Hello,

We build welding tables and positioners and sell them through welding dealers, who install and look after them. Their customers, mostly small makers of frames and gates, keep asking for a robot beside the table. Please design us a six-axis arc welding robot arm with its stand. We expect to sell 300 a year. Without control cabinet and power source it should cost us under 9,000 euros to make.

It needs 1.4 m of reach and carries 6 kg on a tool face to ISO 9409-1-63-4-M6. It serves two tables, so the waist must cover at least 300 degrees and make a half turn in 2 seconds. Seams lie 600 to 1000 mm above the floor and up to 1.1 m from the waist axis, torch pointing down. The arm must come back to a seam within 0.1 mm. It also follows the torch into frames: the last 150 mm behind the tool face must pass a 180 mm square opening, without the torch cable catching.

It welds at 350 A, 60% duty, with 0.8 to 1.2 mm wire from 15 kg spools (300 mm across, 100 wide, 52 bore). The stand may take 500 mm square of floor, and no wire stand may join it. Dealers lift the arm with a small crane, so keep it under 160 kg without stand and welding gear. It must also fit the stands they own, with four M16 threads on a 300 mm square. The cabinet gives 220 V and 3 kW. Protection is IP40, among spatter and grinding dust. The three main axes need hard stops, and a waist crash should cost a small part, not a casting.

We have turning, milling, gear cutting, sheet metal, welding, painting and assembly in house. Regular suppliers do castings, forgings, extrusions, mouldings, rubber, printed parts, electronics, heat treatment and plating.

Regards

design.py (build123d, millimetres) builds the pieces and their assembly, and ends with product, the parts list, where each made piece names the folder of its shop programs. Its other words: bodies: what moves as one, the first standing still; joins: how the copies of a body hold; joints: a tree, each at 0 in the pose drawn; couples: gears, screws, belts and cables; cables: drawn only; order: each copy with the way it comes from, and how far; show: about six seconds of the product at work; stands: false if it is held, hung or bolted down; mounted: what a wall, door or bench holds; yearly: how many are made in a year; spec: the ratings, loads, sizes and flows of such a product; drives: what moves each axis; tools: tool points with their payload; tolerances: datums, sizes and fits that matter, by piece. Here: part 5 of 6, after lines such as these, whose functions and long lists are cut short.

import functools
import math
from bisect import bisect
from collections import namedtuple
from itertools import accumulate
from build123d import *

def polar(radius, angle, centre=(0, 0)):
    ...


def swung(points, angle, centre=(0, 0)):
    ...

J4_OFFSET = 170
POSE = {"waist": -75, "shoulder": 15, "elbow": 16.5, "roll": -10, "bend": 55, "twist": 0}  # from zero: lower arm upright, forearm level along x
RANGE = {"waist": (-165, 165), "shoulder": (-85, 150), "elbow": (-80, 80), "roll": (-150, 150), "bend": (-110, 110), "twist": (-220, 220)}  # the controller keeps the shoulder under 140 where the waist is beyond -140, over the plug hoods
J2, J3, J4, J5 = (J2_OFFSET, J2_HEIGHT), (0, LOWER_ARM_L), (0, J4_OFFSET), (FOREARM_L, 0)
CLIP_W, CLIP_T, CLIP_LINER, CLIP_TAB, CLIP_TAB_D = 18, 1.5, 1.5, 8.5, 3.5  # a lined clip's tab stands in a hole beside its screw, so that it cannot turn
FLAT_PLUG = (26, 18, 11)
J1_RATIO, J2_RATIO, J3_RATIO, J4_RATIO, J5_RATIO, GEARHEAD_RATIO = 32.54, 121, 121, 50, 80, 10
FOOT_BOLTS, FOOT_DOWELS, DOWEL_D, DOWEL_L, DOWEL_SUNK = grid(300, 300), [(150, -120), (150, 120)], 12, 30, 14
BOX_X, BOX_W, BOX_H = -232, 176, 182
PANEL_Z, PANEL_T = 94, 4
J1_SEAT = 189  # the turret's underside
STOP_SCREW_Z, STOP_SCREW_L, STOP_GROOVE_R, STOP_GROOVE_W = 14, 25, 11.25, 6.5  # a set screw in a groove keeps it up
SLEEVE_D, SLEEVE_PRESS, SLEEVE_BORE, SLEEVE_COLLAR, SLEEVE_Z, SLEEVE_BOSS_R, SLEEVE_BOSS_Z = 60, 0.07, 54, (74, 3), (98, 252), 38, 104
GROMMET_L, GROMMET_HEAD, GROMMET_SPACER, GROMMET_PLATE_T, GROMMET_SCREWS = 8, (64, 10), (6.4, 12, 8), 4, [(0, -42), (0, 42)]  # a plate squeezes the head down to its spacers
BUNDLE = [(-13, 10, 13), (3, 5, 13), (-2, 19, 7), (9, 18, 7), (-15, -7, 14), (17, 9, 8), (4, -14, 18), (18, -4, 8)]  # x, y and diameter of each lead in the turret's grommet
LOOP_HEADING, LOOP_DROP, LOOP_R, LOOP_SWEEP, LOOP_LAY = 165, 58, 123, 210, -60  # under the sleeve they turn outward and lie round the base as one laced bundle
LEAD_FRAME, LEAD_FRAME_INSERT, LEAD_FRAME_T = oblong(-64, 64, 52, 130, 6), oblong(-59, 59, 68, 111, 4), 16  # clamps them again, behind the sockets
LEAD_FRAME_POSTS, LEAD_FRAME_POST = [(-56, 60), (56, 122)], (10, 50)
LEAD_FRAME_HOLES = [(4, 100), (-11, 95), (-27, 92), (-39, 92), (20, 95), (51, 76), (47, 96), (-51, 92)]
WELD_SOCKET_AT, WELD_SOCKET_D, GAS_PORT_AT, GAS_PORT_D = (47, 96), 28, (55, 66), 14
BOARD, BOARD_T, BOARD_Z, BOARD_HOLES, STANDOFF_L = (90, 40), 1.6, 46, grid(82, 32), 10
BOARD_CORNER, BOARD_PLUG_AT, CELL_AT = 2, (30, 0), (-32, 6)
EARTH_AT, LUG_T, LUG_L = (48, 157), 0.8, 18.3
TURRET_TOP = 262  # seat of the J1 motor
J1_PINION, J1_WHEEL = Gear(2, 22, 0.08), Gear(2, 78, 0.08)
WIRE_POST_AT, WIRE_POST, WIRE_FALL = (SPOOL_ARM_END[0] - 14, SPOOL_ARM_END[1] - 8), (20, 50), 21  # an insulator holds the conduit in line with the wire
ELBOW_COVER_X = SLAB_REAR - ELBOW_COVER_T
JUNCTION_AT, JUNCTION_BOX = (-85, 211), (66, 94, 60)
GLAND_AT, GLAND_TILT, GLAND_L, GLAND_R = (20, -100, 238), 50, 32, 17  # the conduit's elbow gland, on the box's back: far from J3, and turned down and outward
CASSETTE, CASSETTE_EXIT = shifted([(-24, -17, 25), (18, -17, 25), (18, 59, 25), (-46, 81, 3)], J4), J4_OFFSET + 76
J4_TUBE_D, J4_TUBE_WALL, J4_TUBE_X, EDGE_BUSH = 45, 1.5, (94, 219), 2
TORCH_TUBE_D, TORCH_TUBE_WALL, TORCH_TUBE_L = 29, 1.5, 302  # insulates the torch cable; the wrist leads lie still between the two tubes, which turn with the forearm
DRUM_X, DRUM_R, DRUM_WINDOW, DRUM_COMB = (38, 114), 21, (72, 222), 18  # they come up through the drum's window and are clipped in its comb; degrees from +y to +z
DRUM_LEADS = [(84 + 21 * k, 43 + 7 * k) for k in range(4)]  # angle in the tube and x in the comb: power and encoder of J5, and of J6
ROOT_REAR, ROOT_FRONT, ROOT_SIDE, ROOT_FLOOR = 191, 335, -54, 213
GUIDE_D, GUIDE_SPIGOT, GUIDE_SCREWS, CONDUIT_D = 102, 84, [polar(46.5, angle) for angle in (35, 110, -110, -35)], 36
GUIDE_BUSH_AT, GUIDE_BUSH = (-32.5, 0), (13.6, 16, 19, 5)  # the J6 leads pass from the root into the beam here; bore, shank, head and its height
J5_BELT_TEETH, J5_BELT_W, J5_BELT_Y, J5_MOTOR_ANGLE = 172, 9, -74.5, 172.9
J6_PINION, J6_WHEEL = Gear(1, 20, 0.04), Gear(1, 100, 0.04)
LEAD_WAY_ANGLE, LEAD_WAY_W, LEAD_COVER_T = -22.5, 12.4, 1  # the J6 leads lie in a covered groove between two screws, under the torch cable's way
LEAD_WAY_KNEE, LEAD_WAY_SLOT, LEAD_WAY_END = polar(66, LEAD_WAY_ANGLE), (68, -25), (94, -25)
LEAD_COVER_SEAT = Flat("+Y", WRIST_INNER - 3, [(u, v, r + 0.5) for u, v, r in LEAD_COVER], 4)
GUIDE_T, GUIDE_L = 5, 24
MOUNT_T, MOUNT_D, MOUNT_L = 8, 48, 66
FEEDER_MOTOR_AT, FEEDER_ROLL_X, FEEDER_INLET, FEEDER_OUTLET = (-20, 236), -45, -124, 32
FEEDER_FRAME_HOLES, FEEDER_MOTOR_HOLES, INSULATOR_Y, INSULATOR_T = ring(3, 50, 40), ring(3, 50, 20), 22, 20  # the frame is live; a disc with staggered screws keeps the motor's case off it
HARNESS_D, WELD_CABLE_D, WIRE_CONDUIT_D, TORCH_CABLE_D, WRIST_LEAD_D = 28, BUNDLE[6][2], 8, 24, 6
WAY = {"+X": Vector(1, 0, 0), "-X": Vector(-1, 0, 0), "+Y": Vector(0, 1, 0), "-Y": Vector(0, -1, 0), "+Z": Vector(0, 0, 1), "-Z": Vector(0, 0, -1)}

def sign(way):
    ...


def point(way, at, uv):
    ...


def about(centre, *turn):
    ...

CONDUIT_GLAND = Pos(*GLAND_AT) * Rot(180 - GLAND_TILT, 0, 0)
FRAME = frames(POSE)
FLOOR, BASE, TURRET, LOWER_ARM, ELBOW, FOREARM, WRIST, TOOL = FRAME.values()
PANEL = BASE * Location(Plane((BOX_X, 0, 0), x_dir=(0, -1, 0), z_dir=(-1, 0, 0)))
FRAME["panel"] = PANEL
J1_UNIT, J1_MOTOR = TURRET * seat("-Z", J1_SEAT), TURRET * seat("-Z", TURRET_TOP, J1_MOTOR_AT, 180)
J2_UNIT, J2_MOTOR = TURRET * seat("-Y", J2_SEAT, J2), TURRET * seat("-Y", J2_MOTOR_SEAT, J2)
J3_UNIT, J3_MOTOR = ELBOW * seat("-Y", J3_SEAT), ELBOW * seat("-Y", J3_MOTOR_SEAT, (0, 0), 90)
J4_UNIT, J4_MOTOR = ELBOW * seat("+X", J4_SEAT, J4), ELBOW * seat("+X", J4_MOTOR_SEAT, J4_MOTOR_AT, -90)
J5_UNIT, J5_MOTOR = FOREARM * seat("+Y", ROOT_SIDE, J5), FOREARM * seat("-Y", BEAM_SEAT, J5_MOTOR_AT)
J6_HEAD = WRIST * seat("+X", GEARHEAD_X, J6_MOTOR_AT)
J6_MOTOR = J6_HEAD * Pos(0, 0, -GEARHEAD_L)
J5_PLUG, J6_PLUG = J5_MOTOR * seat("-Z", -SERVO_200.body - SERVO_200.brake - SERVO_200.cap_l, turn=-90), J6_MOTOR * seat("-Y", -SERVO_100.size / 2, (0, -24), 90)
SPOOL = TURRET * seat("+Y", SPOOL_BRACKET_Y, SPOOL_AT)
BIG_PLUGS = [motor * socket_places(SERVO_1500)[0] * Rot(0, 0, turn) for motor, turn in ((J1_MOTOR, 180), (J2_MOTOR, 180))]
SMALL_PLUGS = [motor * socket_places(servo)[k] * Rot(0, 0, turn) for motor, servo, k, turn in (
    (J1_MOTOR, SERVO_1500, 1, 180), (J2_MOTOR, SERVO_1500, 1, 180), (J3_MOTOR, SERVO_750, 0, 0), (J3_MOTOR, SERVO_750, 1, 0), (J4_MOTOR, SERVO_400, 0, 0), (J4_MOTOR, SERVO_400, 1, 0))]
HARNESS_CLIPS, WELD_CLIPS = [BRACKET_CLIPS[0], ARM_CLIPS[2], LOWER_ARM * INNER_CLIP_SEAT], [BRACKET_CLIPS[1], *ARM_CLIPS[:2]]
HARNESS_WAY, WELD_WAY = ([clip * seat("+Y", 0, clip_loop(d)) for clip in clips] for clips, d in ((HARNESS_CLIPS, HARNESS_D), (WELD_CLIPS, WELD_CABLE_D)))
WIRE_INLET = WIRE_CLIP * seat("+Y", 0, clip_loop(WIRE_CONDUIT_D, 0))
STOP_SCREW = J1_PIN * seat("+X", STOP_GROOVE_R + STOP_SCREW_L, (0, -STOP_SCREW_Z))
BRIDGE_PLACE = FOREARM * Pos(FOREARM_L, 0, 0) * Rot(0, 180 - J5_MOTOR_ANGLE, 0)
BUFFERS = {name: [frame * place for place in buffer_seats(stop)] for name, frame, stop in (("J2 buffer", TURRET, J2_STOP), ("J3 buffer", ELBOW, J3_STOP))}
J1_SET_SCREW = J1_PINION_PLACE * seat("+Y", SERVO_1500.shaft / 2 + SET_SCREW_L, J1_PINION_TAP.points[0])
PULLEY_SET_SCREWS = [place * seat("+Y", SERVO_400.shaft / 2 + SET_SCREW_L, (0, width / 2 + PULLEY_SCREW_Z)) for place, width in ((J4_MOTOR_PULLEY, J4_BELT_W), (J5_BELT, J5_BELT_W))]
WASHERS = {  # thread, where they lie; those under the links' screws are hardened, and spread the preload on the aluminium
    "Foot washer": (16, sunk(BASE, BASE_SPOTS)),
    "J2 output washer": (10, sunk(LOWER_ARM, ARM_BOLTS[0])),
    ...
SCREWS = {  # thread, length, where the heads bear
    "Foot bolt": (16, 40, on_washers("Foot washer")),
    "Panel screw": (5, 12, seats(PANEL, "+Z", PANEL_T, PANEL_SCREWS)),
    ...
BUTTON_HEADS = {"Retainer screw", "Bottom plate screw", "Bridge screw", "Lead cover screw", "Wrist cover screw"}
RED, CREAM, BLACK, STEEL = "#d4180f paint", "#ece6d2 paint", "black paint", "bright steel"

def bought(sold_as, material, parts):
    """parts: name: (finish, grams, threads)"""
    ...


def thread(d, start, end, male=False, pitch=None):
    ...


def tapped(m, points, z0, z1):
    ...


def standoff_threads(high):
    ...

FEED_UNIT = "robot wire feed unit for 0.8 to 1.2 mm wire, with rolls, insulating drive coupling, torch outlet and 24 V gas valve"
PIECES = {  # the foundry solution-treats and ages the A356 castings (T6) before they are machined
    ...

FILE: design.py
    **bought("headless screw plug M12 with sealing coat and hexagon socket", "mild steel S235", {"Base drain plug": ("blackened steel", 7, [thread(12, (0, 0, 0), (0, 0, -10), True)])}),
    **bought("cone grease nipple, straight, M6 thread, 7 across flats", "mild steel S235", {"Grease nipple": ("zinc steel", 3, [thread(6, (0, 0, 0), (0, 0, -5.5), True)])}),
    **bought("headless screw plug M10 with sealing coat and hexagon socket", "mild steel S235", {"Drain plug": ("blackened steel", 4, [thread(10, (0, 0, 0), (0, 0, -8), True)])}),
    **bought("keyed angle plug M32, 7 poles, 500 V 23 A", "aluminium A380", {"Power plug": ("#c9c2a8 paint", 130, [thread(32, (0, 0, 5), (0, 0, 16), pitch=1)])}),
    **bought("keyed angle plug M16, 7 poles, 250 V 14 A", "aluminium A380", {"Motor plug": ("#1d2a26 paint", 35, [thread(16, (0, 0, 5), (0, 0, 16), pitch=1)])}),
    **bought("heavy rectangular connector size 10 B, 42 poles and earth, 250 V 10 A, coded, with locking levers", "aluminium A380", {"Panel socket": ("light grey paint", 190, None), "Plug hood": ("light grey paint", 220, None)}),
    **bought("junction box 94 x 66 x 60 with keyed plugs for four drives and the feeder, gas union and elbow conduit gland, IP65", "aluminium A380", {"Junction box": (BLACK, 420, None)}),
    **bought("welding cable panel socket 70-95, 500 A, insulated", "bakelite", {"Welding socket": ("black plastic", 160, [thread(WELD_SOCKET_D, (0, 0, -1), (0, 0, -20), True, 1.5)]), "Welding socket nut": ("black plastic", 6, [thread(WELD_SOCKET_D, (0, 0, 0), (0, 0, 5), pitch=1.5)])}),
    **bought("bulkhead push-in fitting M14 for 8 mm gas hose", "brass C360", {"Gas port": ("nickel", 25, [thread(GAS_PORT_D, (0, 0, -1), (0, 0, -13), True, 1)]), "Gas port nut": ("nickel", 4, [thread(GAS_PORT_D, (0, 0, 0), (0, 0, 5), pitch=1)])}),
    **bought("hexagon standoff M3 x 10, tapped through", "brass C360", {"Board spacer": ("brass", 2, [thread(3, (0, 0, 0), (0, 0, STANDOFF_L))])}),
    **{name + part: {"bought": f"rubber-lined P-clip DIN 3016 with locating tab, {d} mm, for M6", "material": material, "finish": finish, "grams": grams} for name, d in (("Harness clip", HARNESS_D), ("Welding cable clip", WELD_CABLE_D))
       for part, material, finish, grams in (("", "stainless steel 304", "stainless steel", 8 + d), (" liner", "rubber EPDM", "black rubber", d // 5))},
    **bought(f"P-clip DIN 3016, {WIRE_CONDUIT_D} mm, for M6", "stainless steel 304", {"Wire conduit clip": ("stainless steel", 16, None)}),
    **bought("spool hub for D300 spools, with friction brake", "PA6-GF30", {"Spool spindle": ("zinc steel", 420, [thread(10, (0, 0, 0), (0, 0, 22))]), "Spool hub": ("black plastic", 260, [thread(48, (0, 0, 115), (0, 0, 131), True, 3)]),
                                                                        "Spool nut": ("black plastic", 50, [thread(48, (0, 0, 0), (0, 0, 16), pitch=3)])}),
    **bought("welding wire ER70S-6, copper-free, 1.2 mm, 15 kg on a D300 spool", "mild steel S235", {"Spool": ("#8f979b plastic", 750, None), "Welding wire": (STEEL, 15000, None)}),
    **bought("standoff insulator, hexagon 20 x 50, M6 brass inserts, 1 kV", "PA6-GF30", {"Wire post": ("black plastic", 32, standoff_threads(WIRE_POST[1]))}),
    **bought("insulating wire inlet nozzle with ceramic eye, for 8 mm conduit", "PA6-GF30", {"Wire inlet": ("black plastic", 4, None)}),
    **bought(FEED_UNIT, "aluminium A380", {"Feeder frame": ("aluminium", 1500, None)}), **bought(FEED_UNIT, "PA6-GF30", {"Feeder coupling": ("black plastic", 9, None)}),
    **bought("wire feed gear motor 24 V 65 W, with tacho and suppression filter", "mild steel S235", {"Feeder motor": (BLACK, 1700, tapped(5, FEEDER_MOTOR_HOLES, 0, 14))}),
    **bought("torch collision mount with insulating flange, bellows and stop switch", "aluminium 6061-T6", {"Collision mount": ("aluminium", 420, [thread(30, (0, 0, MOUNT_L), (0, 0, MOUNT_L - 16), pitch=1.5)])}),
    **bought("air-cooled robot MIG torch 350 A, 30 degree neck", "brass C360", {"Torch body": ("aluminium", 380, [thread(30, (0, 0, 0), (0, 0, -15), True, 1.5)]), "Torch nut": ("#1f5fb0 plastic", 45, None),
                                                                             "Torch neck": ("dark grey paint", 210, None), "Gas nozzle": ("copper", 85, None), "Contact tip": ("copper", 10, None)}),
    **bought("insulated cable lug DIN 46237, 4-2.5", "copper", {"Earth lug": ("blue plastic", 1, None)}),
    **bought("serrated contact washer M4", "spring steel", {"Panel earth washer": ("zinc steel", 0.3, None)}), **bought("serrated contact washer M6", "spring steel", {"Base earth washer": ("zinc steel", 1.4, None)}),
    **bought("push-on edge protection bush for 45 tube", "TPE", {"J4 edge bush": ("black plastic", 3, None)}), **bought("push-on edge protection bush for 60 tube", "TPE", {"Sleeve edge bush": ("black plastic", 5, None)}),
    **bought("diamond locating pin 12 m6 x 30, hardened and ground", "bearing steel 100Cr6", {"Foot diamond pin": ("ground steel", 22, None)}),
    "Anchor bolt": {"bought": "concrete screw anchor 16 x 130, hexagon head", "material": "bolt steel 23MnB4", "finish": "zinc steel"},  # it goes on into the floor
    "Foot dowel": {"bought": f"ISO2338 {DOWEL_D}x{DOWEL_L}"}, "Beam dowel": {"bought": "ISO2338 6x16"}, "End cover dowel": {"bought": "ISO2338 3x10"},
    "Pinion set screw, thread lock": {"bought": "ISO4026 M5x6"}, "Pulley set screw, thread lock": {"bought": "ISO4026 M5x6"}, "Stop set screw, thread lock": {"bought": f"ISO4026 M6x{STOP_SCREW_L}"},
    **{name: {"bought": f"ISO7089 M{m}"} for name, (m, _) in WASHERS.items()},
    # Cap screws are class 12.9, tightened to torque; those that turn with a shaft or hold a swaying bracket get thread lock.
    **{name: {"bought": f"ISO{7380 if name in BUTTON_HEADS else 4762} M{m}x{length}", "finish": "blackened steel"} for name, (m, length, _) in SCREWS.items()},
}


def copies(*items):
    """A name stands for its only copy or for all screws or washers of that name; (name, numbers...) for those copies."""
    counts = lambda name: range(1, len((SCREWS | WASHERS)[name][-1]) + 1) if name in SCREWS | WASHERS else [1]
    return [f"{name}-{k}" for item in items for name, *numbers in [item if isinstance(item, tuple) else (item,)] for k in numbers or counts(name)]


def motor_case(name, copy=1):
    return [(f"{name} {part}", copy) for part in ("stator", "brake", "encoder")]


def clips(name, *numbers):
    return [(name, *numbers), (name + " liner", *numbers)]


def xyz(vector):
    return [round(v, 3) for v in vector]


def spot(frame, *p):
    return xyz((frame * Pos(*p)).position)


def heading(frame, way):
    return xyz(((frame * Pos(WAY.get(way, way))).position - frame.position).normalized())


BODIES = {
    "base": copies("Floor plate", "Base"),
    "turret": copies("Turret", "J1 reducer case", "J1 O-ring", "J1 case screw", "J1 lip seal", ("Main motor O-ring", 1, 2), "Outlet plug", *motor_case("Main motor", 1), *motor_case("Main motor", 2), "J1 motor screw", "J2 motor screw", ("Power plug", 1, 2), ("Motor plug", 1, 2),
                     "Harness grommet", "Stop pin", "Stop sleeve", ("J2 buffer", 1, 2), ("Grease nipple", 1, 2), "Conduit bracket", "Conduit bracket screw, thread lock", *clips("Harness clip", 1), *clips("Welding cable clip", 1), "Wire conduit clip",
                     ("Clip screw, thread lock", 1, 4, 7), "J2 reducer case", "J2 O-ring", "J2 case screw", "Spool bracket", "Spool post", "Spool foot", "Spool bracket screw, thread lock", "Spool spindle", "Spindle screw",
                     "Wire post", "Wire post screw", "Wire inlet", "Stop bush", "Stop set screw, thread lock", ("Grommet spacer", 1, 2), "Grommet plate", "Grommet screw"),
    "waist gear": copies("J1 reducer input", "Centre gear", "Centre gear screw, thread lock"),
    "waist rotor": copies("Main motor rotor", "J1 pinion", "Pinion set screw, thread lock"),
    "spool": copies("Spool hub", "Spool", "Welding wire", "Spool nut"),
    "shoulder rotor": copies(("Main motor rotor", 2), "J2 reducer input", "J2 input screw, thread lock"),
    "lower arm": copies("Lower arm", "J2 reducer carrier", "J2 output washer", "J2 output screw", "J3 reducer carrier", "J3 output washer", "J3 output screw", ("Arm O-ring", 1, 2), ("Drain plug", 1, 2),
                        *clips("Harness clip", 2, 3), *clips("Welding cable clip", 2, 3), ("Clip screw, thread lock", 2, 3, 5, 6)),
    "elbow housing": copies("Elbow housing", "J3 reducer case", "J3 O-ring", "J3 case screw", "J3 motor O-ring", *motor_case("J3 motor"), "J3 motor screw", ("Motor plug", 3, 4, 5, 6), ("J3 buffer", 1, 2), ("Grease nipple", 3),
                            "J4 reducer housing", "J4 case screw", "J4 belt", "Elbow cover", "Elbow cover screw", ("Belt hatch", 1, 2), "Hatch screw", "Junction box", "Junction box screw", "J4 motor plate", "J4 plate washer", "J4 plate screw",
                            *motor_case("J4 motor"), "J4 motor screw", "Feeder block", "Feeder block washer", "Feeder block screw", "Feeder frame", "Feeder motor", "Feeder motor screw", "Feeder screw",
                            "Feeder coupling", "Feeder insulator", "Insulator screw", "Lead cassette", "Cassette lip", "Cassette screw"),
    "elbow rotor": copies("J3 motor rotor", "J3 reducer input", "J3 input screw, thread lock"),
    "roll input": copies("J4 wave generator", "J4 pulley", "J4 pulley screw, thread lock"),
    "roll rotor": copies("J4 motor rotor", "J4 motor pulley", "Pulley set screw, thread lock"),
    "forearm": copies("Forearm root", "J4 reducer output", "J4 output washer", "J4 output screw", "J4 cable tube", "J4 edge bush", "Cable guide", "Guide screw", ("Beam dowel", 1, 2), "Forearm beam", "Beam washer",
                      "Beam screw", "J5 motor plate", "J5 plate washer", "J5 plate screw", *motor_case("J5 motor"), "J5 motor screw", "J5 belt", "J5 reducer housing", "J5 case screw", "Forearm gasket", "Forearm cover", "Forearm cover screw",
                      "Beam lug washer", "Beam lug screw", "Lead drum", "Torch cable tube", "Lead bush", "J5 motor plug", "Lead bridge", "Bridge screw"),
    "bend input": copies("J5 wave generator", "J5 pulley", "J5 pulley flange", "J5 pulley screw, thread lock"),
    "bend rotor": copies("J5 motor rotor", "J5 motor pulley", ("Pulley set screw, thread lock", 2)),
    "wrist": copies("Wrist body", "J5 reducer output", "J5 output washer", "J5 output screw", "Wrist gasket", "Flap pad", "Wrist cover", "Wrist cover screw", *motor_case("J6 motor"), "J6 gearbox housing",
                    "Gearhead screw", "J6 bearing outer ring", "Bearing retainer", "Retainer screw", "J6 end cover", ("End cover dowel", 1, 2), "J6 lip seal", ("Outlet plug", 2), "End cover screw",
                    "J6 gasket", "Vent plug", "J6 motor plug", "J5 liner", "Lead cover", "Lead cover screw"),
    "twist pinion": copies("J6 gearbox output", "J6 pinion"),
    "twist rotor": copies("J6 motor rotor"),
    "flange": copies("Tool flange", "J6 bearing inner ring", "Clamp ring", "Clamp ring screw, thread lock", "Collision mount", "Mount screw", "Torch body", "Torch nut", "Torch neck", "Gas nozzle", "Contact tip"),
}


def axis(name, on, moves, way):
    frame = FRAME[moves]
    return {"name": name, "type": "hinge", "on": on, "moves": moves, "at": spot(frame, 0, 0, J1_SEAT if name == "waist" else 0), "axis": heading(frame, way), "range": [end - POSE[name] for end in RANGE[name]]}


def shaft(name, on, place, way, **more):
    return {"name": name, "type": "hinge", "on": on, "moves": name, "at": xyz(place.position), "axis": heading(FRAME[on], way), **more}


def geared(follows, drive, ratio, first, second, **more):
    return {"follows": follows, "drive": drive, **({"ratio": ratio} if ratio else {}), "between": copies(first, second), **more}


def servo_drive(joint, motor, rated, peak, speed, copy=1):
    return {"joint": joint, "by": copies((f"{motor} stator", copy), (f"{motor} rotor", copy)), "rated": rated, "peak": peak, "speed": speed, "brake": True}


# ---------------------------------------------------------------- order of assembly
def put(frame, way, travel, *items):
    return {"put": [name for item in items for name in ([item] if item[0] == "@" else copies(item))], "from": heading(frame, way), "travel": travel}


def drive_in(name, *numbers):
    _, length, places = SCREWS[name]
    return put(places[numbers[0] - 1 if numbers else 0], "+Z", length + 12, (name, *numbers))


def group(name, first, *steps):
    return {"group": name, "steps": [{"put": copies(*first)}, *steps]}


def motor(name, copy=1):
    return [*motor_case(name, copy), (f"{name} rotor", copy)]


def cyclo_group(axis_name, place, *more):
    return group(f"{axis_name} reducer", [f"{axis_name} reducer {part}" for part in ("case", "carrier", "input")], put(place, "-Z", 40, f"{axis_name} O-ring"), *more)


def wave(axis_name):
    return f"{axis_name} reducer housing", f"{axis_name} reducer output", f"{axis_name} wave generator"


def plugs(name, places, *numbers):
    return [put(places[k - 1], "+Z", 20, (name, k)) for k in numbers]


ORDER = [
    {"put": copies("Floor plate")}, put(FLOOR, "+Z", 30, "Column"), put(FLOOR, "+Z", 560, ("Gusset", 1, 2, 3, 4)), put(FLOOR, "+Z", 30, "Top plate"), put(FLOOR, "+Z", 30, ("Anchor bolt", 1, 2, 3, 4)),
    put(FLOOR, "+Z", 25, "Foot dowel", "Foot diamond pin"),

    cyclo_group("J1", J1_UNIT, put(BASE, "+Z", 20, "Centre gear"), drive_in("Centre gear screw, thread lock")),
    group("base", ["Base"], put(BASE, "+Z", 75, "Sleeve O-ring"), put(BASE, "+Z", 100, "Cable sleeve"), put(BASE, "-Z", 115, "Sleeve edge bush"), put(BASE, "+Z", 135, "Base O-ring"),
          put(BASE, "+Y", 20, "Base drain plug", "Sight plug")),
    group("stop pin", ["Stop pin"], put(BASE, "-Z", 40, "Stop sleeve")),
    group("waist", ["Turret"], put(BASE, "-Z", 70, "J1 lip seal", "Stop bush"), put(BASE, "-Z", 35, "@stop pin"), put(STOP_SCREW, "+Z", 35, "Stop set screw, thread lock"),
          put(BASE, "-Z", 60, "@J1 reducer"), drive_in("J1 case screw"), put(BASE, "-Z", 150, "@base"), drive_in("J1 carrier screw"),
          put(BASE, "+Z", 20, "Harness grommet", ("Grommet spacer", 1, 2)),  # it is closed round the leads, which are drawn in with it
          put(BASE, "+Z", 20, "Grommet plate"), drive_in("Grommet screw"), put(BASE, "-Z", 15, "Bottom plate"), drive_in("Bottom plate screw")),
    put(BASE, "+Z", 30, "@waist"), put(BASE, "+Z", 20, "Foot washer"), drive_in("Foot bolt"), put(BASE, "+Z", 15, "Base earth washer"), drive_in("Base earth screw"),
    group("panel", ["Connector plate"], put(PANEL, "+Z", 25, "Panel socket", "Plug hood"), put(PANEL, "+Z", 25, ("Panel socket", 2), ("Plug hood", 2)), drive_in("Socket screw"),
          put(PANEL, "+Z", 30, "Welding socket", "Gas port"), put(PANEL, "-Z", 25, "Welding socket nut", "Gas port nut"),
          put(PANEL, "-Z", 15, "Panel earth washer"), put(PANEL, "-Z", 15, "Earth lug"), drive_in("Panel earth screw"),
          put(PANEL, "-Z", 15, ("Board spacer", 1, 2, 3, 4)), drive_in("Spacer screw"), put(PANEL, "-Z", 20, "Battery board"), drive_in("Board screw"),
          put(PANEL, "-Z", 30, ("Frame post", 1, 2)), drive_in("Frame post screw"), put(PANEL, "-Z", 15, "Lead frame", "Lead frame insert"), drive_in("Lead frame screw")),
    put(PANEL, "+Z", 75, "@panel"), drive_in("Panel screw"),
    group("J1 motor", motor("Main motor"), put(BASE, "-Z", 50, "J1 pinion"), put(J1_SET_SCREW, "+Z", 20, "Pinion set screw, thread lock")),

    put(BASE, "+Z", 15, "Main motor O-ring"), put(BASE, "+Z", 70, "@J1 motor"), drive_in("J1 motor screw"), put(BASE, "+Z", 15, "Grease nipple", "Outlet plug"),

    cyclo_group("J2", J2_UNIT), put(J2_UNIT, "+Z", 70, "@J2 reducer"), drive_in("J2 case screw"), *plugs("J2 buffer", BUFFERS["J2 buffer"], 1, 2),
    put(TURRET, "+Z", 15, ("Grease nipple", 2)), put(TURRET, "+Y", 15, ("Main motor O-ring", 2)), put(TURRET, "+Y", 70, *motor("Main motor", 2)), drive_in("J2 motor screw"), drive_in("J2 input screw, thread lock"),
    *plugs("Power plug", BIG_PLUGS, 1, 2), *plugs("Motor plug", SMALL_PLUGS, 1, 2),
    group("lower arm", ["Lower arm"], put(TURRET, "+Y", 20, ("Arm O-ring", 1, 2)), put(TURRET, "-Y", 15, *clips("Harness clip", 2), *clips("Welding cable clip", 2, 3)), drive_in("Clip screw, thread lock", 2, 5, 6),
          {"put": copies(*clips("Harness clip", 3)), "path": [xyz(Vector(heading(HARNESS_CLIPS[2], "+Z")) * 4), xyz(Vector(heading(TURRET, "-Y")) * 65)]}, drive_in("Clip screw, thread lock", 3)),
    put(TURRET, "-Y", 50, "@lower arm"), put(TURRET, "-Y", 55, "J2 output washer"), drive_in("J2 output screw"),

    cyclo_group("J3", J3_UNIT),
    group("J4 motor", motor("J4 motor"), put(ELBOW, "+X", 40, "J4 motor plate"), drive_in("J4 motor screw"), put(ELBOW, "+X", 35, "J4 motor pulley"), put(PULLEY_SET_SCREWS[0], "+Z", 20, "Pulley set screw, thread lock")),
    group("elbow", ["Elbow housing"], put(ELBOW, "-Y", 60, "@J3 reducer"), drive_in("J3 case screw"), *plugs("J3 buffer", BUFFERS["J3 buffer"], 1, 2),
          put(ELBOW, "+Y", 15, ("Grease nipple", 3), "J3 motor O-ring"), put(ELBOW, "+Y", 50, *motor("J3 motor")), drive_in("J3 motor screw"), drive_in("J3 input screw, thread lock"),
          put(ELBOW, "+X", 55, *wave("J4")), drive_in("J4 case screw"), put(ELBOW, "-X", 20, "Elbow cover"), drive_in("Elbow cover screw"), put(ELBOW, "-X", 45, "@J4 motor"),
          put(ELBOW, "-X", 15, "J4 plate washer"), drive_in("J4 plate screw"), put(ELBOW, "-X", 45, "J4 pulley"), drive_in("J4 pulley screw, thread lock"),
          {"put": copies("J4 belt"), "in_place": "wound"},  # an endless belt: it goes in by the cover's window, over the motor's pulley and then this one, and is tensioned in view
          put(ELBOW, "-X", 15, ("Belt hatch", 1, 2)), drive_in("Hatch screw"),
          put(ELBOW, "-X", 20, "Junction box"), drive_in("Junction box screw"), *plugs("Motor plug", SMALL_PLUGS, 3, 4, 5, 6)),
    put(TURRET, "+Y", 45, "@elbow"), put(TURRET, "-Y", 45, "J3 output washer"), drive_in("J3 output screw"), put(TURRET, "-Y", 20, ("Drain plug", 1, 2)),

    put(FOREARM, "+X", 20, "Forearm root"), put(FOREARM, "+X", 135, "J4 output washer"), drive_in("J4 output screw"), put(FOREARM, "+X", 260, "J4 cable tube"), put(FOREARM, "-X", 30, "Lead drum"),
    group("guide", ["Cable guide"], put(FOREARM, "-X", 15, "Torch cable tube"), put(FOREARM, "+X", 35, "Lead bush")),
    group("cassette", ["Lead cassette"], put(ELBOW, "-X", 15, "Cassette lip")),
    put(FOREARM, "+X", 125, "J4 edge bush"), put(FOREARM, "+X", 310, "@guide"), drive_in("Guide screw"), put(ELBOW, "-X", 70, "@cassette"), drive_in("Cassette screw"),  # the wrist leads are laid first
    put(FOREARM, "-Y", 20, ("Beam dowel", 1, 2)), put(FOREARM, "-Y", 40, "Forearm beam"), put(FOREARM, "-Y", 25, "Beam washer"), drive_in("Beam screw"), put(FOREARM, "+X", 15, "Beam lug washer"), drive_in("Beam lug screw"),
    group("J5 motor", [*motor("J5 motor"), "J5 motor plug"], put(FOREARM, "-Y", 40, "J5 motor plate"), drive_in("J5 motor screw"), put(FOREARM, "-Y", 35, "J5 motor pulley"), put(PULLEY_SET_SCREWS[1], "+Z", 20, ("Pulley set screw, thread lock", 2))),
    put(FOREARM, "-Y", 135, "@J5 motor"), put(FOREARM, "-Y", 25, "J5 plate washer"), drive_in("J5 plate screw"),
    put(FOREARM, "+Y", 25, *wave("J5")), drive_in("J5 case screw"), put(FOREARM, "-Y", 25, "J5 pulley"),
    {"put": copies("J5 belt"), "in_place": "wound"},  # an endless belt: it is slid over both pulleys while the motor plate is slack
    put(FOREARM, "-Y", 15, "J5 pulley flange"), drive_in("J5 pulley screw, thread lock"), put(FOREARM, "-Y", 30, "Lead bridge"), drive_in("Bridge screw"),

    group("J6 drive", [*motor("J6 motor"), "J6 motor plug", "J6 gearbox housing", "J6 gearbox output"], put(WRIST, "+X", 20, "J6 pinion")),
    group("end cover", ["J6 end cover"], put(WRIST, "+X", 15, "J6 lip seal", ("Outlet plug", 2))), group("wrist cover", ["Wrist cover"], put(WRIST, "+X", 15, "Flap pad")),
    group("wrist", ["Wrist body"], {"put": ["@J6 drive"], "path": [xyz(Vector(heading(WRIST, "-X")) * 20.5), xyz(Vector(heading(WRIST, "-Y")) * 60)]}, drive_in("Gearhead screw"),
          put(WRIST, "+X", 35, "J6 bearing outer ring", "J6 bearing inner ring"), put(WRIST, "+X", 25, "Bearing retainer"), drive_in("Retainer screw"), put(WRIST, "+X", 35, "Tool flange"),
          put(WRIST, "-X", 15, "Clamp ring"), drive_in("Clamp ring screw, thread lock"), put(WRIST, "+X", 15, ("End cover dowel", 1, 2)), put(WRIST, "+X", 20, "J6 gasket"), put(WRIST, "+X", 20, "@end cover"), drive_in("End cover screw"),
          put(WRIST, "-X", 15, "Vent plug"), put(WRIST, "-Y", 15, "J5 liner"), put(WRIST, "-Y", 15, "Wrist gasket"), put(WRIST, "-Y", 50, "@wrist cover"), drive_in("Wrist cover screw")),
    put(WRIST, "+Y", 55, "@wrist"), put(WRIST, "+Y", 15, "J5 output washer"), drive_in("J5 output screw"), put(WRIST, "+Y", 15, "Lead cover"), drive_in("Lead cover screw"),
    put(FOREARM, "-Y", 15, "Forearm gasket"), put(FOREARM, "-Y", 30, "Forearm cover"), drive_in("Forearm cover screw"),

    put(TURRET, "-Y", 15, "Conduit bracket"), drive_in("Conduit bracket screw, thread lock"), put(HARNESS_CLIPS[0], "+Z", 15, *clips("Harness clip", 1)), drive_in("Clip screw, thread lock", 1),
    put(TURRET, "-Y", 15, *clips("Welding cable clip", 1)), drive_in("Clip screw, thread lock", 4),
    group("wire clip", ["Wire conduit clip"], put(WIRE_INLET, "+Z", 30, "Wire inlet")),
    group("spool holder", ["Spool foot"], put(TURRET, "+Y", 15, "Spool post"), put(TURRET, "+Y", 15, "Spool bracket"), put(TURRET, "+Y", 15, "Spool spindle", "Spool hub"), drive_in("Spindle screw"),
          put(TURRET, "+Y", 15, "Wire post"), drive_in("Wire post screw"), put(TURRET, "+Y", 15, "@wire clip"), drive_in("Clip screw, thread lock", 7)),
    put(TURRET, "+Y", 30, "@spool holder"), drive_in("Spool bracket screw, thread lock"), put(TURRET, "+Y", 130, "Spool", "Welding wire"), put(TURRET, "+Y", 25, "Spool nut"),
    group("feeder motor", ["Feeder motor"], put(ELBOW, "-Y", 15, "Feeder insulator"), drive_in("Feeder motor screw")),
    group("feeder", ["Feeder frame", "Feeder coupling"], put(ELBOW, "+Y", 30, "@feeder motor"), drive_in("Insulator screw")),
    put(ELBOW, "+Z", 20, "Feeder block"), put(ELBOW, "+Z", 25, "Feeder block washer"), drive_in("Feeder block screw"), put(ELBOW, "+Z", 30, "@feeder"), drive_in("Feeder screw"),
    put(TOOL, "+X", 15, "Collision mount"), drive_in("Mount screw"), put(TOOL, "+X", 25, "Torch body", "Torch nut", "Torch neck", "Gas nozzle", "Contact tip"),
]


# ---------------------------------------------------------------- cables
def at(link, p, way):
    return [[link, spot(FRAME[link], *p), heading(FRAME[link], way)]]


def run(link, radius, *corners):
    """Points along straight runs on one link, with the corners rounded."""
    corners = [Vector(p) for p in corners]
    ways = [(b - a).normalized() for a, b in zip(corners, corners[1:])]
    points = [(corners[0], ways[0])]
    for corner, before, after in zip(corners[1:], ways, ways[1:]):
        angle = before.get_angle(after)
        start, inward, steps = corner - before * radius * math.tan(math.radians(angle / 2)), (after - before * after.dot(before)).normalized(), math.ceil(angle / 30)
        for c, s in (polar(1, angle * k / steps) for k in range(steps + 1)):
            points.append((start + (before * s + inward * (1 - c)) * radius, before * c + inward * s))
    points.append((corners[-1], ways[-1]))
    return [at(link, p, way)[0] for k, (p, way) in enumerate(points) if k in (0, len(points) - 1) or min((p - points[k - 1][0]).length, (p - corners[-1]).length) > radius / 8]


def cable(d, *stretches, finish="black rubber"):
    return {"d": d, "finish": finish, "through": [point for stretch in stretches for point in stretch]}


def along(link, place, *distances, beside=(0, 0)):
    """Points of a link on the z axis of a place."""
    return [(FRAME[link].inverse() * place * Pos(*beside, z)).position for z in distances]


def flow(link, points, first=None, last=None):
    """Points of a smooth curve on one link; an end without a direction only steers its neighbour."""
    points = [Vector(p) for p in points]
    ways = [first, *((b - a).normalized() * (c - b).length + (c - b).normalized() * (b - a).length for a, b, c in zip(points, points[1:], points[2:])), last]
    return [at(link, p, way)[0] for p, way in zip(points, ways) if way is not None]


def harness_sections():
    """Places across the waist's bundle: from the grommet down the sleeve, outward, and round the base."""
    top, low = TURRET_TOP - GROMMET_L, SLEEVE_Z[0] - EDGE_BUSH
    swing_r = (LOOP_R ** 2 - LOOP_DROP ** 2) / (2 * LOOP_R)
    swing = 90 + math.degrees(math.atan(swing_r / LOOP_DROP))
    places = [Pos(0, 0, top + (low - top) * k / 4) * Rot(0, 0, POSE["waist"] * (1 - eased(k / 4)) - LOOP_HEADING) for k in range(5)]
    places += [about((LOOP_DROP, 0, low), 0, -90 * k / 3, 0) * places[-1] for k in range(1, 4)]
    places += [about((LOOP_DROP, -swing_r, 0), 0, 0, -swing * k / 4) * places[-1] for k in range(1, 5)]
    places += [Rot(0, 0, -LOOP_SWEEP * k / 8) * places[-1] * Rot(0, 0, LOOP_LAY * k / 8) for k in range(1, 9)]
    return [Rot(0, 0, LOOP_HEADING) * place for place in places]


def eased(part):
    return math.sin(part * math.pi / 2) ** 2


def over_waist(lead, socket, fan, high, radius, *outside):
    """From a socket through the lead frame, by three corners into the bundle, with it to the turret's grommet, and on from there."""
    (*place, d), (u, z), (parted, corner, gathered) = BUNDLE[lead], LEAD_FRAME_HOLES[lead], fan
    sections, frame_x = [section * Pos(*place) for section in reversed(harness_sections())], BOX_X + LEAD_FRAME_POST[1]
    return (at("base", socket, "+X") + at("base", (frame_x, -u, z), "+X")
            + run("base", 3 * d + 2, (frame_x + LEAD_FRAME_T, -u, z), (parted, -u, z), corner, (sections[0] * Pos(0, 0, -gathered)).position, sections[0].position)
            + [at("base", section.position, Plane(section).z_dir)[0] for section in sections[1:-4]] + flow("base", [section.position for section in sections[-5:]]) + at("turret", (*place, TURRET_TOP - GROMMET_L), "+Z")
            + run("turret", radius, (*place, TURRET_TOP + GROMMET_HEAD[1] + GROMMET_PLATE_T), (*place, high), *outside))


def waist_cable(lead, *way):
    return cable(BUNDLE[lead][2], over_waist(lead, *way))


def over_roll(lead, lay):
    """From the junction box round the cassette to the drum's comb, down its window, and between the tubes to the forearm root."""
    (angle, x), comb, lead_r = DRUM_LEADS[lead], DRUM_WINDOW[1], DRUM_R + WRIST_LEAD_D / 2
    coil = [(x, *polar(r, POSE["roll"] + comb + DRUM_COMB + COIL_STEP * k, J4)) for k, r in enumerate((lead_r, *COIL))]
    dive = [(x + (J4_TUBE_X[0] - 4 - x) * (1 - c), *polar(lead_r + (TUBE_LEAD_R - lead_r) * eased(k / 6), comb + (angle - comb) * s)) for k in range(7) for c, s in [polar(1, 90 * k / 6)]]
    tube = [(DRUM_X[1] + (J4_TUBE_X[1] + EDGE_BUSH - DRUM_X[1]) * k / 4, *polar(TUBE_LEAD_R, angle + lay * eased(k / 4))) for k in range(5)]
    return (flow(ELBOW_HOUSING, [(x, BOX_SIDE, CASSETTE_EXIT), *reversed(coil)], "+Y") + at("forearm", (x, *polar(lead_r, comb + DRUM_COMB)), (0, *polar(1, comb + DRUM_COMB - 90)))
            + flow("forearm", dive, (0, *polar(1, comb - 90)), "+X") + flow("forearm", tube, "+X")), tube[-1]


def j5_lead(lead, beside):
    way, (x, y, z) = over_roll(lead, J5_LEAD_LAY)
    end, = along("forearm", J5_PLUG, FLAT_PLUG[2] / 2, beside=(-FLAT_PLUG[0] / 2, beside))
    return cable(WRIST_LEAD_D, way, run("forearm", WRIST_LEAD_BEND, (x, y, z), (x + 9, y, z), (end.X, end.Y, z), end))


def j6_lead(lead, beside):
    """On through the beam's box, over the bridge, through the bore of J5 and along the wrist's groove."""
    way, (x, y, z) = over_roll(lead, J6_LEAD_LAY)
    bush = [(ROOT_FRONT + ahead, GUIDE_BUSH_AT[0], beside) for ahead in (-20, 30)]
    bridge = [along("forearm", BRIDGE_PLACE, beside, beside=corner)[0] for corner in BRIDGE_WAY]
    bridge_angle, past_axis = POSE["bend"] + J5_MOTOR_ANGLE - 180, BRIDGE_WAY[-1][0]
    entry, = swung([(past_axis, beside)], bridge_angle)
    rise, knee = swung([(-past_axis, beside), (math.hypot(*LEAD_WAY_KNEE) - 0.7, beside)], LEAD_WAY_ANGLE)
    in_bore = at("wrist", point("+Y", -60, polar(beside + 1.5, 90 + (bridge_angle + LEAD_WAY_ANGLE) / 2)), point("+Y", 16, rise) - point("+Y", 0, entry))
    groove_y, slot_z = LEAD_COVER_SEAT.at - WRIST_LEAD_D / 2 - 0.3, LEAD_WAY_END[1] + beside
    end, = along("wrist", J6_PLUG, FLAT_PLUG[2] / 2, beside=(-FLAT_PLUG[0] / 2, beside))
    return cable(WRIST_LEAD_D, way, run("forearm", WRIST_LEAD_BEND, (x, y, z), (x + 20, y, z), *bush, *bridge), in_bore,
                 run("wrist", WRIST_LEAD_BEND, point("+Y", -45, rise), point("+Y", groove_y, rise), (knee[0], groove_y, slot_z), (79 - beside, groove_y, slot_z), (105 - 1.5 * beside, end.Y, end.Z), end))


def into_conduit(distance, *beside):
    return along("turret", HARNESS_WAY[0], -distance, -CONDUIT_MOUTH, beside=beside)


SOCKET_X, ELBOW_HOUSING, CONDUIT_MOUTH = BOX_X - PANEL_T + 14, "elbow housing", 14
BOX_SIDE, BOX_REAR = JUNCTION_AT[0] + JUNCTION_BOX[0] / 2, ELBOW_COVER_X - JUNCTION_BOX[2]
BOX_UNDER, BOX_TOP = (JUNCTION_AT[1] + side * JUNCTION_BOX[1] / 2 for side in (-1, 1))
TUBE_LEAD_R, WRIST_LEAD_BEND, WRIST_LEAD_PAIR = (TORCH_TUBE_D + WRIST_LEAD_D) / 2 + 0.1, 3 * WRIST_LEAD_D + 0.5, WRIST_LEAD_D / 2 + 0.05
J5_LEAD_LAY, J6_LEAD_LAY = -74, 44  # degrees round the torch cable's tube
COIL_STEP, COIL = 30, (24.5, 25.5, 27, 29.5, 33.5, 38, 42.5, 44.5, 44, 41, 37.5, 34, 32.5, 32, 33.5, 36, 39.5, 45.5, 56.5, 77.5)  # radii of the wrist leads' coil, from the comb outward
BRIDGE_WAY = [(-188, -42), (-119, -42), (-32, -95), (3.5, -95), (3.5, -76)]
CABLES = [  # robot cables, rated to twist 180 degrees a metre: at the waist each has 920 or more between its two clamps, and at J5 the J6 leads have 800; every other joint is crossed in a loop that is long enough for its whole range
    # J1 and J2: power with brake, and encoder
    waist_cable(0, (SOCKET_X, -4, 107), (-148, (-65, -60, 65), 20), 324, 41, (-9, 105, 325), (-52, 105, 325)),
    waist_cable(1, (SOCKET_X, 6, 98), (-145, (-77, -56, 48), 23), 423, 45, (19, 83, 555), (112, 83, 555)),
    waist_cable(2, (SOCKET_X, 32, 96), (-155, (-43, -60, 42), 14), 420, 24, (0, 74, 421), (-76, 74, 421)),
    waist_cable(3, (SOCKET_X, 42, 96), (-155, (-86, -22, 74), 17), 342, 50, (21, 179, 524), (136, 179, 524)),
    # into the conduit: power for J3 to J6 and the feeder, their signals, and the gas hose
    waist_cable(4, (SOCKET_X, -14.5, 98), (-150, (-75, -71, 73), 19), 321, 43, (-15, -101, 317), (-218, -100, 319), *into_conduit(64, -4, 0)),
    waist_cable(7, (SOCKET_X, 52, 96), (-149, (-60, -100, 18), 28), 342, 46, (-22, -114, 334), (-236, -104, 330), *into_conduit(74, 7, -5)),
    waist_cable(5, (SOCKET_X + 1, -GAS_PORT_AT[0], GAS_PORT_AT[1]), (-151, (-52, -104, 32), 14), 360, 46, (-22, -100, 342), (-232, -93, 330), *into_conduit(75, 7, 5)),
    # the conduit: a loop over the shoulder between two clips, through the arm to a third, and a loop over the elbow to the junction box; that one ends high, to keep a radius of 3.5 diameters
    cable(HARNESS_D, run("turret", 84, *along("turret", HARNESS_WAY[0], -CONDUIT_MOUTH, CLIP_W / 2)), at("turret", (22, -215, 298), (1, -0.1, 0.6)), at("lower arm", (1, -200, -10), (0.25, 0.2, 1)),
          run("lower arm", 86, *along("lower arm", HARNESS_WAY[1], CLIP_W / 2, -33), (-3, -109, 308), *along("lower arm", HARNESS_WAY[2], 31, -CLIP_W / 2)),
          at(ELBOW_HOUSING, (17, -179, 44), (0, -0.17, 1)), at(ELBOW_HOUSING, (19, -176, 138), (0, 0.27, 1)), at(ELBOW_HOUSING, (CONDUIT_GLAND * Pos(0, 0, GLAND_L)).position, -Plane(CONDUIT_GLAND).z_dir)),
    # welding current: panel socket, sleeve, three clips with a slack loop over the shoulder, and a loop over the elbow to the feeder
    cable(WELD_CABLE_D, over_waist(6, (BOX_X + 0.8 * WELD_SOCKET_D, -WELD_SOCKET_AT[0], WELD_SOCKET_AT[1]), (-145, (-66, -95, 57), 24), 485, 56, (47, -113, 298), *along("turret", WELD_WAY[0], -218, CLIP_W / 2)),
          at("turret", (116, -185, 410), (-0.4, 0.05, 1)), at("lower arm", (-84, -173, 78), (0, 0.1, 1)), *(run("lower arm", 56, *along("lower arm", way, CLIP_W / 2, -CLIP_W / 2)) for way in WELD_WAY[1:]),
          at("lower arm", (-66, -180, 500), (-0.2, 0.1, 1)), run(ELBOW_HOUSING, 56, (-78, -122, 50), (-66, -92, 112), (-56, -168, 260), (-60, -20, 222))),
    # junction box to J3 and J4: power with brake, and encoder
    cable(11, run(ELBOW_HOUSING, 34, (47, -61, BOX_UNDER), (47, -61, 118), (40, 78, 117), (-72, 79, 94), (-72, 79, 24))),
    cable(7, run(ELBOW_HOUSING, 23, (62, -61, BOX_UNDER), (62, -61, 100), (60, 162, 92), (-63, 163, 90), (-63, 163, 24))),
    cable(9, run(ELBOW_HOUSING, 28, (87, -61, BOX_UNDER), (87, -61, 118), (82, 0, 119), (47.6, 140.4, 113), (47.6, 140.4, 146))),
    cable(7, run(ELBOW_HOUSING, 23, (74, -61, BOX_UNDER), (74, -61, 100), (78, 124, 101), (-23, 136.4, 110), (-23, 136.4, 146))),
    # junction box to J5 and J6: power with brake, and encoder
    j5_lead(0, WRIST_LEAD_PAIR), j5_lead(1, -WRIST_LEAD_PAIR), j6_lead(2, WRIST_LEAD_PAIR), j6_lead(3, -WRIST_LEAD_PAIR),
    # junction box to the feeder: its motor; its gas valve and the stop lead of the collision mount; the gas hose
    cable(10, at(ELBOW_HOUSING, (72, -84, BOX_TOP), "+Z"), at(ELBOW_HOUSING, (72, -84, 276), "+Z"), at(ELBOW_HOUSING, (60, -54, 350), (-0.4, 0.8, 1)), at(ELBOW_HOUSING, (34, 30, 382), (-0.3, 1, 0)),
          at(ELBOW_HOUSING, (0, 150, 350), (-0.2, 1, -0.6)), run(ELBOW_HOUSING, 38, (-14, 205, 312), (-20, 268, 236), (-20, 176, 236))),
    cable(5, run(ELBOW_HOUSING, 25, (BOX_REAR, -68, 190), (5, -68, 180), (5, -16, 180))),
    cable(8, run(ELBOW_HOUSING, 25, (BOX_REAR, -100, 185), (8, -100, 185), (5, -50, 150), (5, -16, 150))),
    # torch cable with wire liner, current, gas and the stop lead: coupled at feeder and torch, and free to twist between them; its sleeve over the wrist
    cable(TORCH_CABLE_D, at(ELBOW_HOUSING, (FEEDER_OUTLET, *J4), "+X"), at("forearm", (ROOT_FRONT + 2, 0, 0), "+X")),
    cable(CONDUIT_D, at("forearm", (ROOT_FRONT + 2, 0, 0), "+X"), at("forearm", (ROOT_FRONT + GUIDE_L, 0, 0), "+X"), at("forearm", (520, 44, 38), (1, 0.25, -0.05)), at("forearm", (636, 56, -8), (1, -0.2, -0.75)),
          at("wrist", (165, 0, 0), "+X"), at("flange", (-3, 0, 0), "+X")),
    # wire conduit from the insulated inlet to the feeder, and the bare wire, which runs straight from the spool into the inlet
    cable(WIRE_CONDUIT_D, run("turret", 70, *along("turret", WIRE_INLET, -CLIP_W / 2 - 2, -110), (-490, 51, 679), (-612, -120, 660), (-590, -95, 790), (-450, -43, 971), (-230, 3, 1185)),
          at(ELBOW_HOUSING, (-190, 0, J4_OFFSET), "+X"), at(ELBOW_HOUSING, (FEEDER_INLET, 0, J4_OFFSET), "+X")),
    cable(1.2, run("turret", 0, *along("turret", WIRE_INLET, 213, -CLIP_W / 2)), finish=STEEL),
    # encoder battery to the signal socket, and the earth of the power socket to the panel
    cable(3, run("base", 11, (BOX_X + STANDOFF_L + BOARD_T, -BOARD_PLUG_AT[0], BOARD_Z), (-192, -BOARD_PLUG_AT[0], BOARD_Z), (-192, -28, 128), (-194, 44, 132), (SOCKET_X, 44, 132))),
    cable(3.4, run("base", 11, (BOX_X + 2.8, LUG_L - EARTH_AT[0], EARTH_AT[1]), (BOX_X + 2.8, -17, EARTH_AT[1]), (-200, -15, 156), (-200, 6, 143), (SOCKET_X, 6, 143)), finish="#9cc024 plastic"),
]


def seat_fit(bore, step=0):
    d, depth = bore.steps[step]
    return {"at": xyz(point(bore.way, bore.at - sign(bore.way) * (depth + (bore.steps[step - 1][1] if step else 0)) / 2, polar(d / 2, 90, bore.centre))), "size": "H7", "position": 0.1, "ra": 1.6}


def dowel_fits(holes):
    return [{"at": xyz(point(holes.way, holes.at - sign(holes.way) * 4, p)), "size": "H7", "position": 0.05} for p in holes.points]


def round_fit(d, z, size, **more):
    """A diameter of a turned piece."""
    return {"at": [0, -d / 2, z], "size": size, **more}


def face_fit(*at):
    return {"at": list(at), "place": 0.03}


def drawing(*features):
    return {"general": "ISO 2768-mK", "features": list(features)}


product = {
    "name": "Six-axis arc welding robot arm",
    "yearly": 300,
    "pieces": PIECES,
    "bodies": BODIES,
    "joins": [["Column-1", "Floor plate-1", "weld"], ["Top plate-1", "Column-1", "weld"], *([gusset, other, "weld"] for gusset in copies(("Gusset", 1, 2, 3, 4)) for other in copies("Column", "Floor plate", "Top plate")),
              ["Foot dowel-1", "Top plate-1", "press"], ["Foot diamond pin-1", "Top plate-1", "press"], ["Cable sleeve-1", "Base-1", "press"], ["J1 lip seal-1", "Turret-1", "press"],
              ["Beam dowel-1", "Forearm root-1", "press"], ["Beam dowel-2", "Forearm root-1", "press"], ["J4 cable tube-1", "Forearm root-1", "glue"], ["J6 pinion-1", "J6 gearbox output-1", "glue"],
              ["Harness grommet-1", "Turret-1", "press"], ["Sleeve edge bush-1", "Cable sleeve-1", "press"], ["J4 edge bush-1", "J4 cable tube-1", "press"], ["Sight plug-1", "Base-1", "press"],
              ["Lead drum-1", "J4 cable tube-1", "glue"], ["Torch cable tube-1", "Cable guide-1", "glue"], ["Lead bush-1", "Cable guide-1", "press"], ["J5 liner-1", "Wrist body-1", "press"],
              ["Stop bush-1", "Turret-1", "press"], ["Stop sleeve-1", "Stop pin-1", "press"], ["J6 lip seal-1", "J6 end cover-1", "press"], ["End cover dowel-1", "Wrist body-1", "press"], ["End cover dowel-2", "Wrist body-1", "press"],
              ["Flap pad-1", "Wrist cover-1", "glue"], ["Cassette lip-1", "Lead cassette-1", "glue"], ["Spool post-1", "Spool foot-1", "weld"], ["Spool bracket-1", "Spool post-1", "weld"], ["Wire inlet-1", "Wire conduit clip-1", "clamp"]],
    "joints": [axis("waist", "base", "turret", "+Z"), axis("shoulder", "turret", "lower arm", "+Y"), axis("elbow", "lower arm", "elbow housing", "+Y"),
               axis("roll", "elbow housing", "forearm", "+X"), axis("bend", "forearm", "wrist", "+Y"), axis("twist", "wrist", "flange", "+X"),
               shaft("waist gear", "turret", J1_UNIT, "+Z"), shaft("waist rotor", "turret", J1_MOTOR, "+Z"), shaft("shoulder rotor", "turret", J2_MOTOR, "+Y"), shaft("elbow rotor", ELBOW_HOUSING, J3_MOTOR, "+Y"),
               shaft("roll input", ELBOW_HOUSING, J4_UNIT, "+X"), shaft("roll rotor", ELBOW_HOUSING, J4_MOTOR, "+X"), shaft("bend input", "forearm", J5_UNIT, "+Y"), shaft("bend rotor", "forearm", J5_MOTOR, "+Y"),
               shaft("twist pinion", "wrist", J6_HEAD, "+X"), shaft("twist rotor", "wrist", J6_MOTOR, "+X"), shaft("spool", "turret", SPOOL, "+Y", holds_by=copies("Spool spindle", "Spool hub"))],
    "couples": [geared("waist gear", "waist", -J1_RATIO, "J1 reducer input", "J1 reducer carrier", unit=True), geared("waist rotor", "waist gear", -J1_WHEEL.teeth / J1_PINION.teeth, "J1 pinion", "Centre gear"),
                geared("shoulder rotor", "shoulder", J2_RATIO, "J2 reducer input", "J2 reducer carrier", unit=True), geared("elbow rotor", "elbow", -J3_RATIO, "J3 reducer input", "J3 reducer carrier", unit=True),
                geared("roll input", "roll", -J4_RATIO, "J4 wave generator", "J4 reducer output", unit=True), geared("roll rotor", "roll input", None, "J4 motor pulley", "J4 pulley", belt="J4 belt-1"),
                geared("bend input", "bend", -J5_RATIO, "J5 wave generator", "J5 reducer output", unit=True), geared("bend rotor", "bend input", None, "J5 motor pulley", "J5 pulley", belt="J5 belt-1"),
                geared("twist pinion", "twist", -J6_WHEEL.teeth / J6_PINION.teeth, "J6 pinion", "Tool flange"), geared("twist rotor", "twist pinion", GEARHEAD_RATIO, "J6 motor rotor", "J6 gearbox output", unit=True)],
    # The least that motor and reducer give at the joint. Above 3000 rpm the motors run in their short-time range; the shoulder's rating holds to a mean of 60 degrees a second.
    "drives": [servo_drive("waist", "Main motor", 400, 1000, 170), servo_drive("shoulder", "Main motor", 450, 1000, 150, copy=2), servo_drive("elbow", "J3 motor", 165, 400, 200),
               servo_drive("roll", "J4 motor", 74, 216, 300), servo_drive("bend", "J5 motor", 35, 96, 300), servo_drive("twist", "J6 motor", 13, 30, 425)],
    "tools": [{"on": "Tool flange-1", "at": spot(TOOL, 0, 0, 0), "payload_kg": 6}],  # with its centre up to 80 before the flange; 4 kg up to 230
    # Supply, all from the cabinet, which has the mains fuse and a trip for each rail; its two-channel stop relay cuts the drives, drops the brakes and ends arc, wire and gas.
    #   motor rail: six servo drives on 220 V, 3 kVA. Peak J1 and J2 21 A on 2.5 mm2 and J3 12 A on 1.5 mm2, on two poles a phase; J4 8 A on 0.75 mm2, J5 5 A and J6 3 A on 0.5 mm2
    #   brake rail: 24 V 3.5 A, one relay output an axis, two cores in each motor's power lead
    #   encoder rail: 5 V 0.8 A from the drives, a serial pair to each, which also reports the motor's heat; 3.6 V from the battery board while the cabinet is off
    #   feeder: 24 V 5 A from the welder for motor, tacho and gas valve; welding current 350 A at 60% duty on 70 mm2, which bears 400; the collision mount's switch goes to the stop relay
    #   earth: a core in each motor's power lead, a lead to the panel's screw, and the site's lead on the base's own screw; spool, feeder frame and torch are insulated from the arm and from the feeder's motor
    #   gas: 12 to 20 l/min from the panel's port, by hose to the junction box and the feeder's valve, and in the torch cable to the nozzle; hoses and bought fittings are drawn solid
    "cables": CABLES,
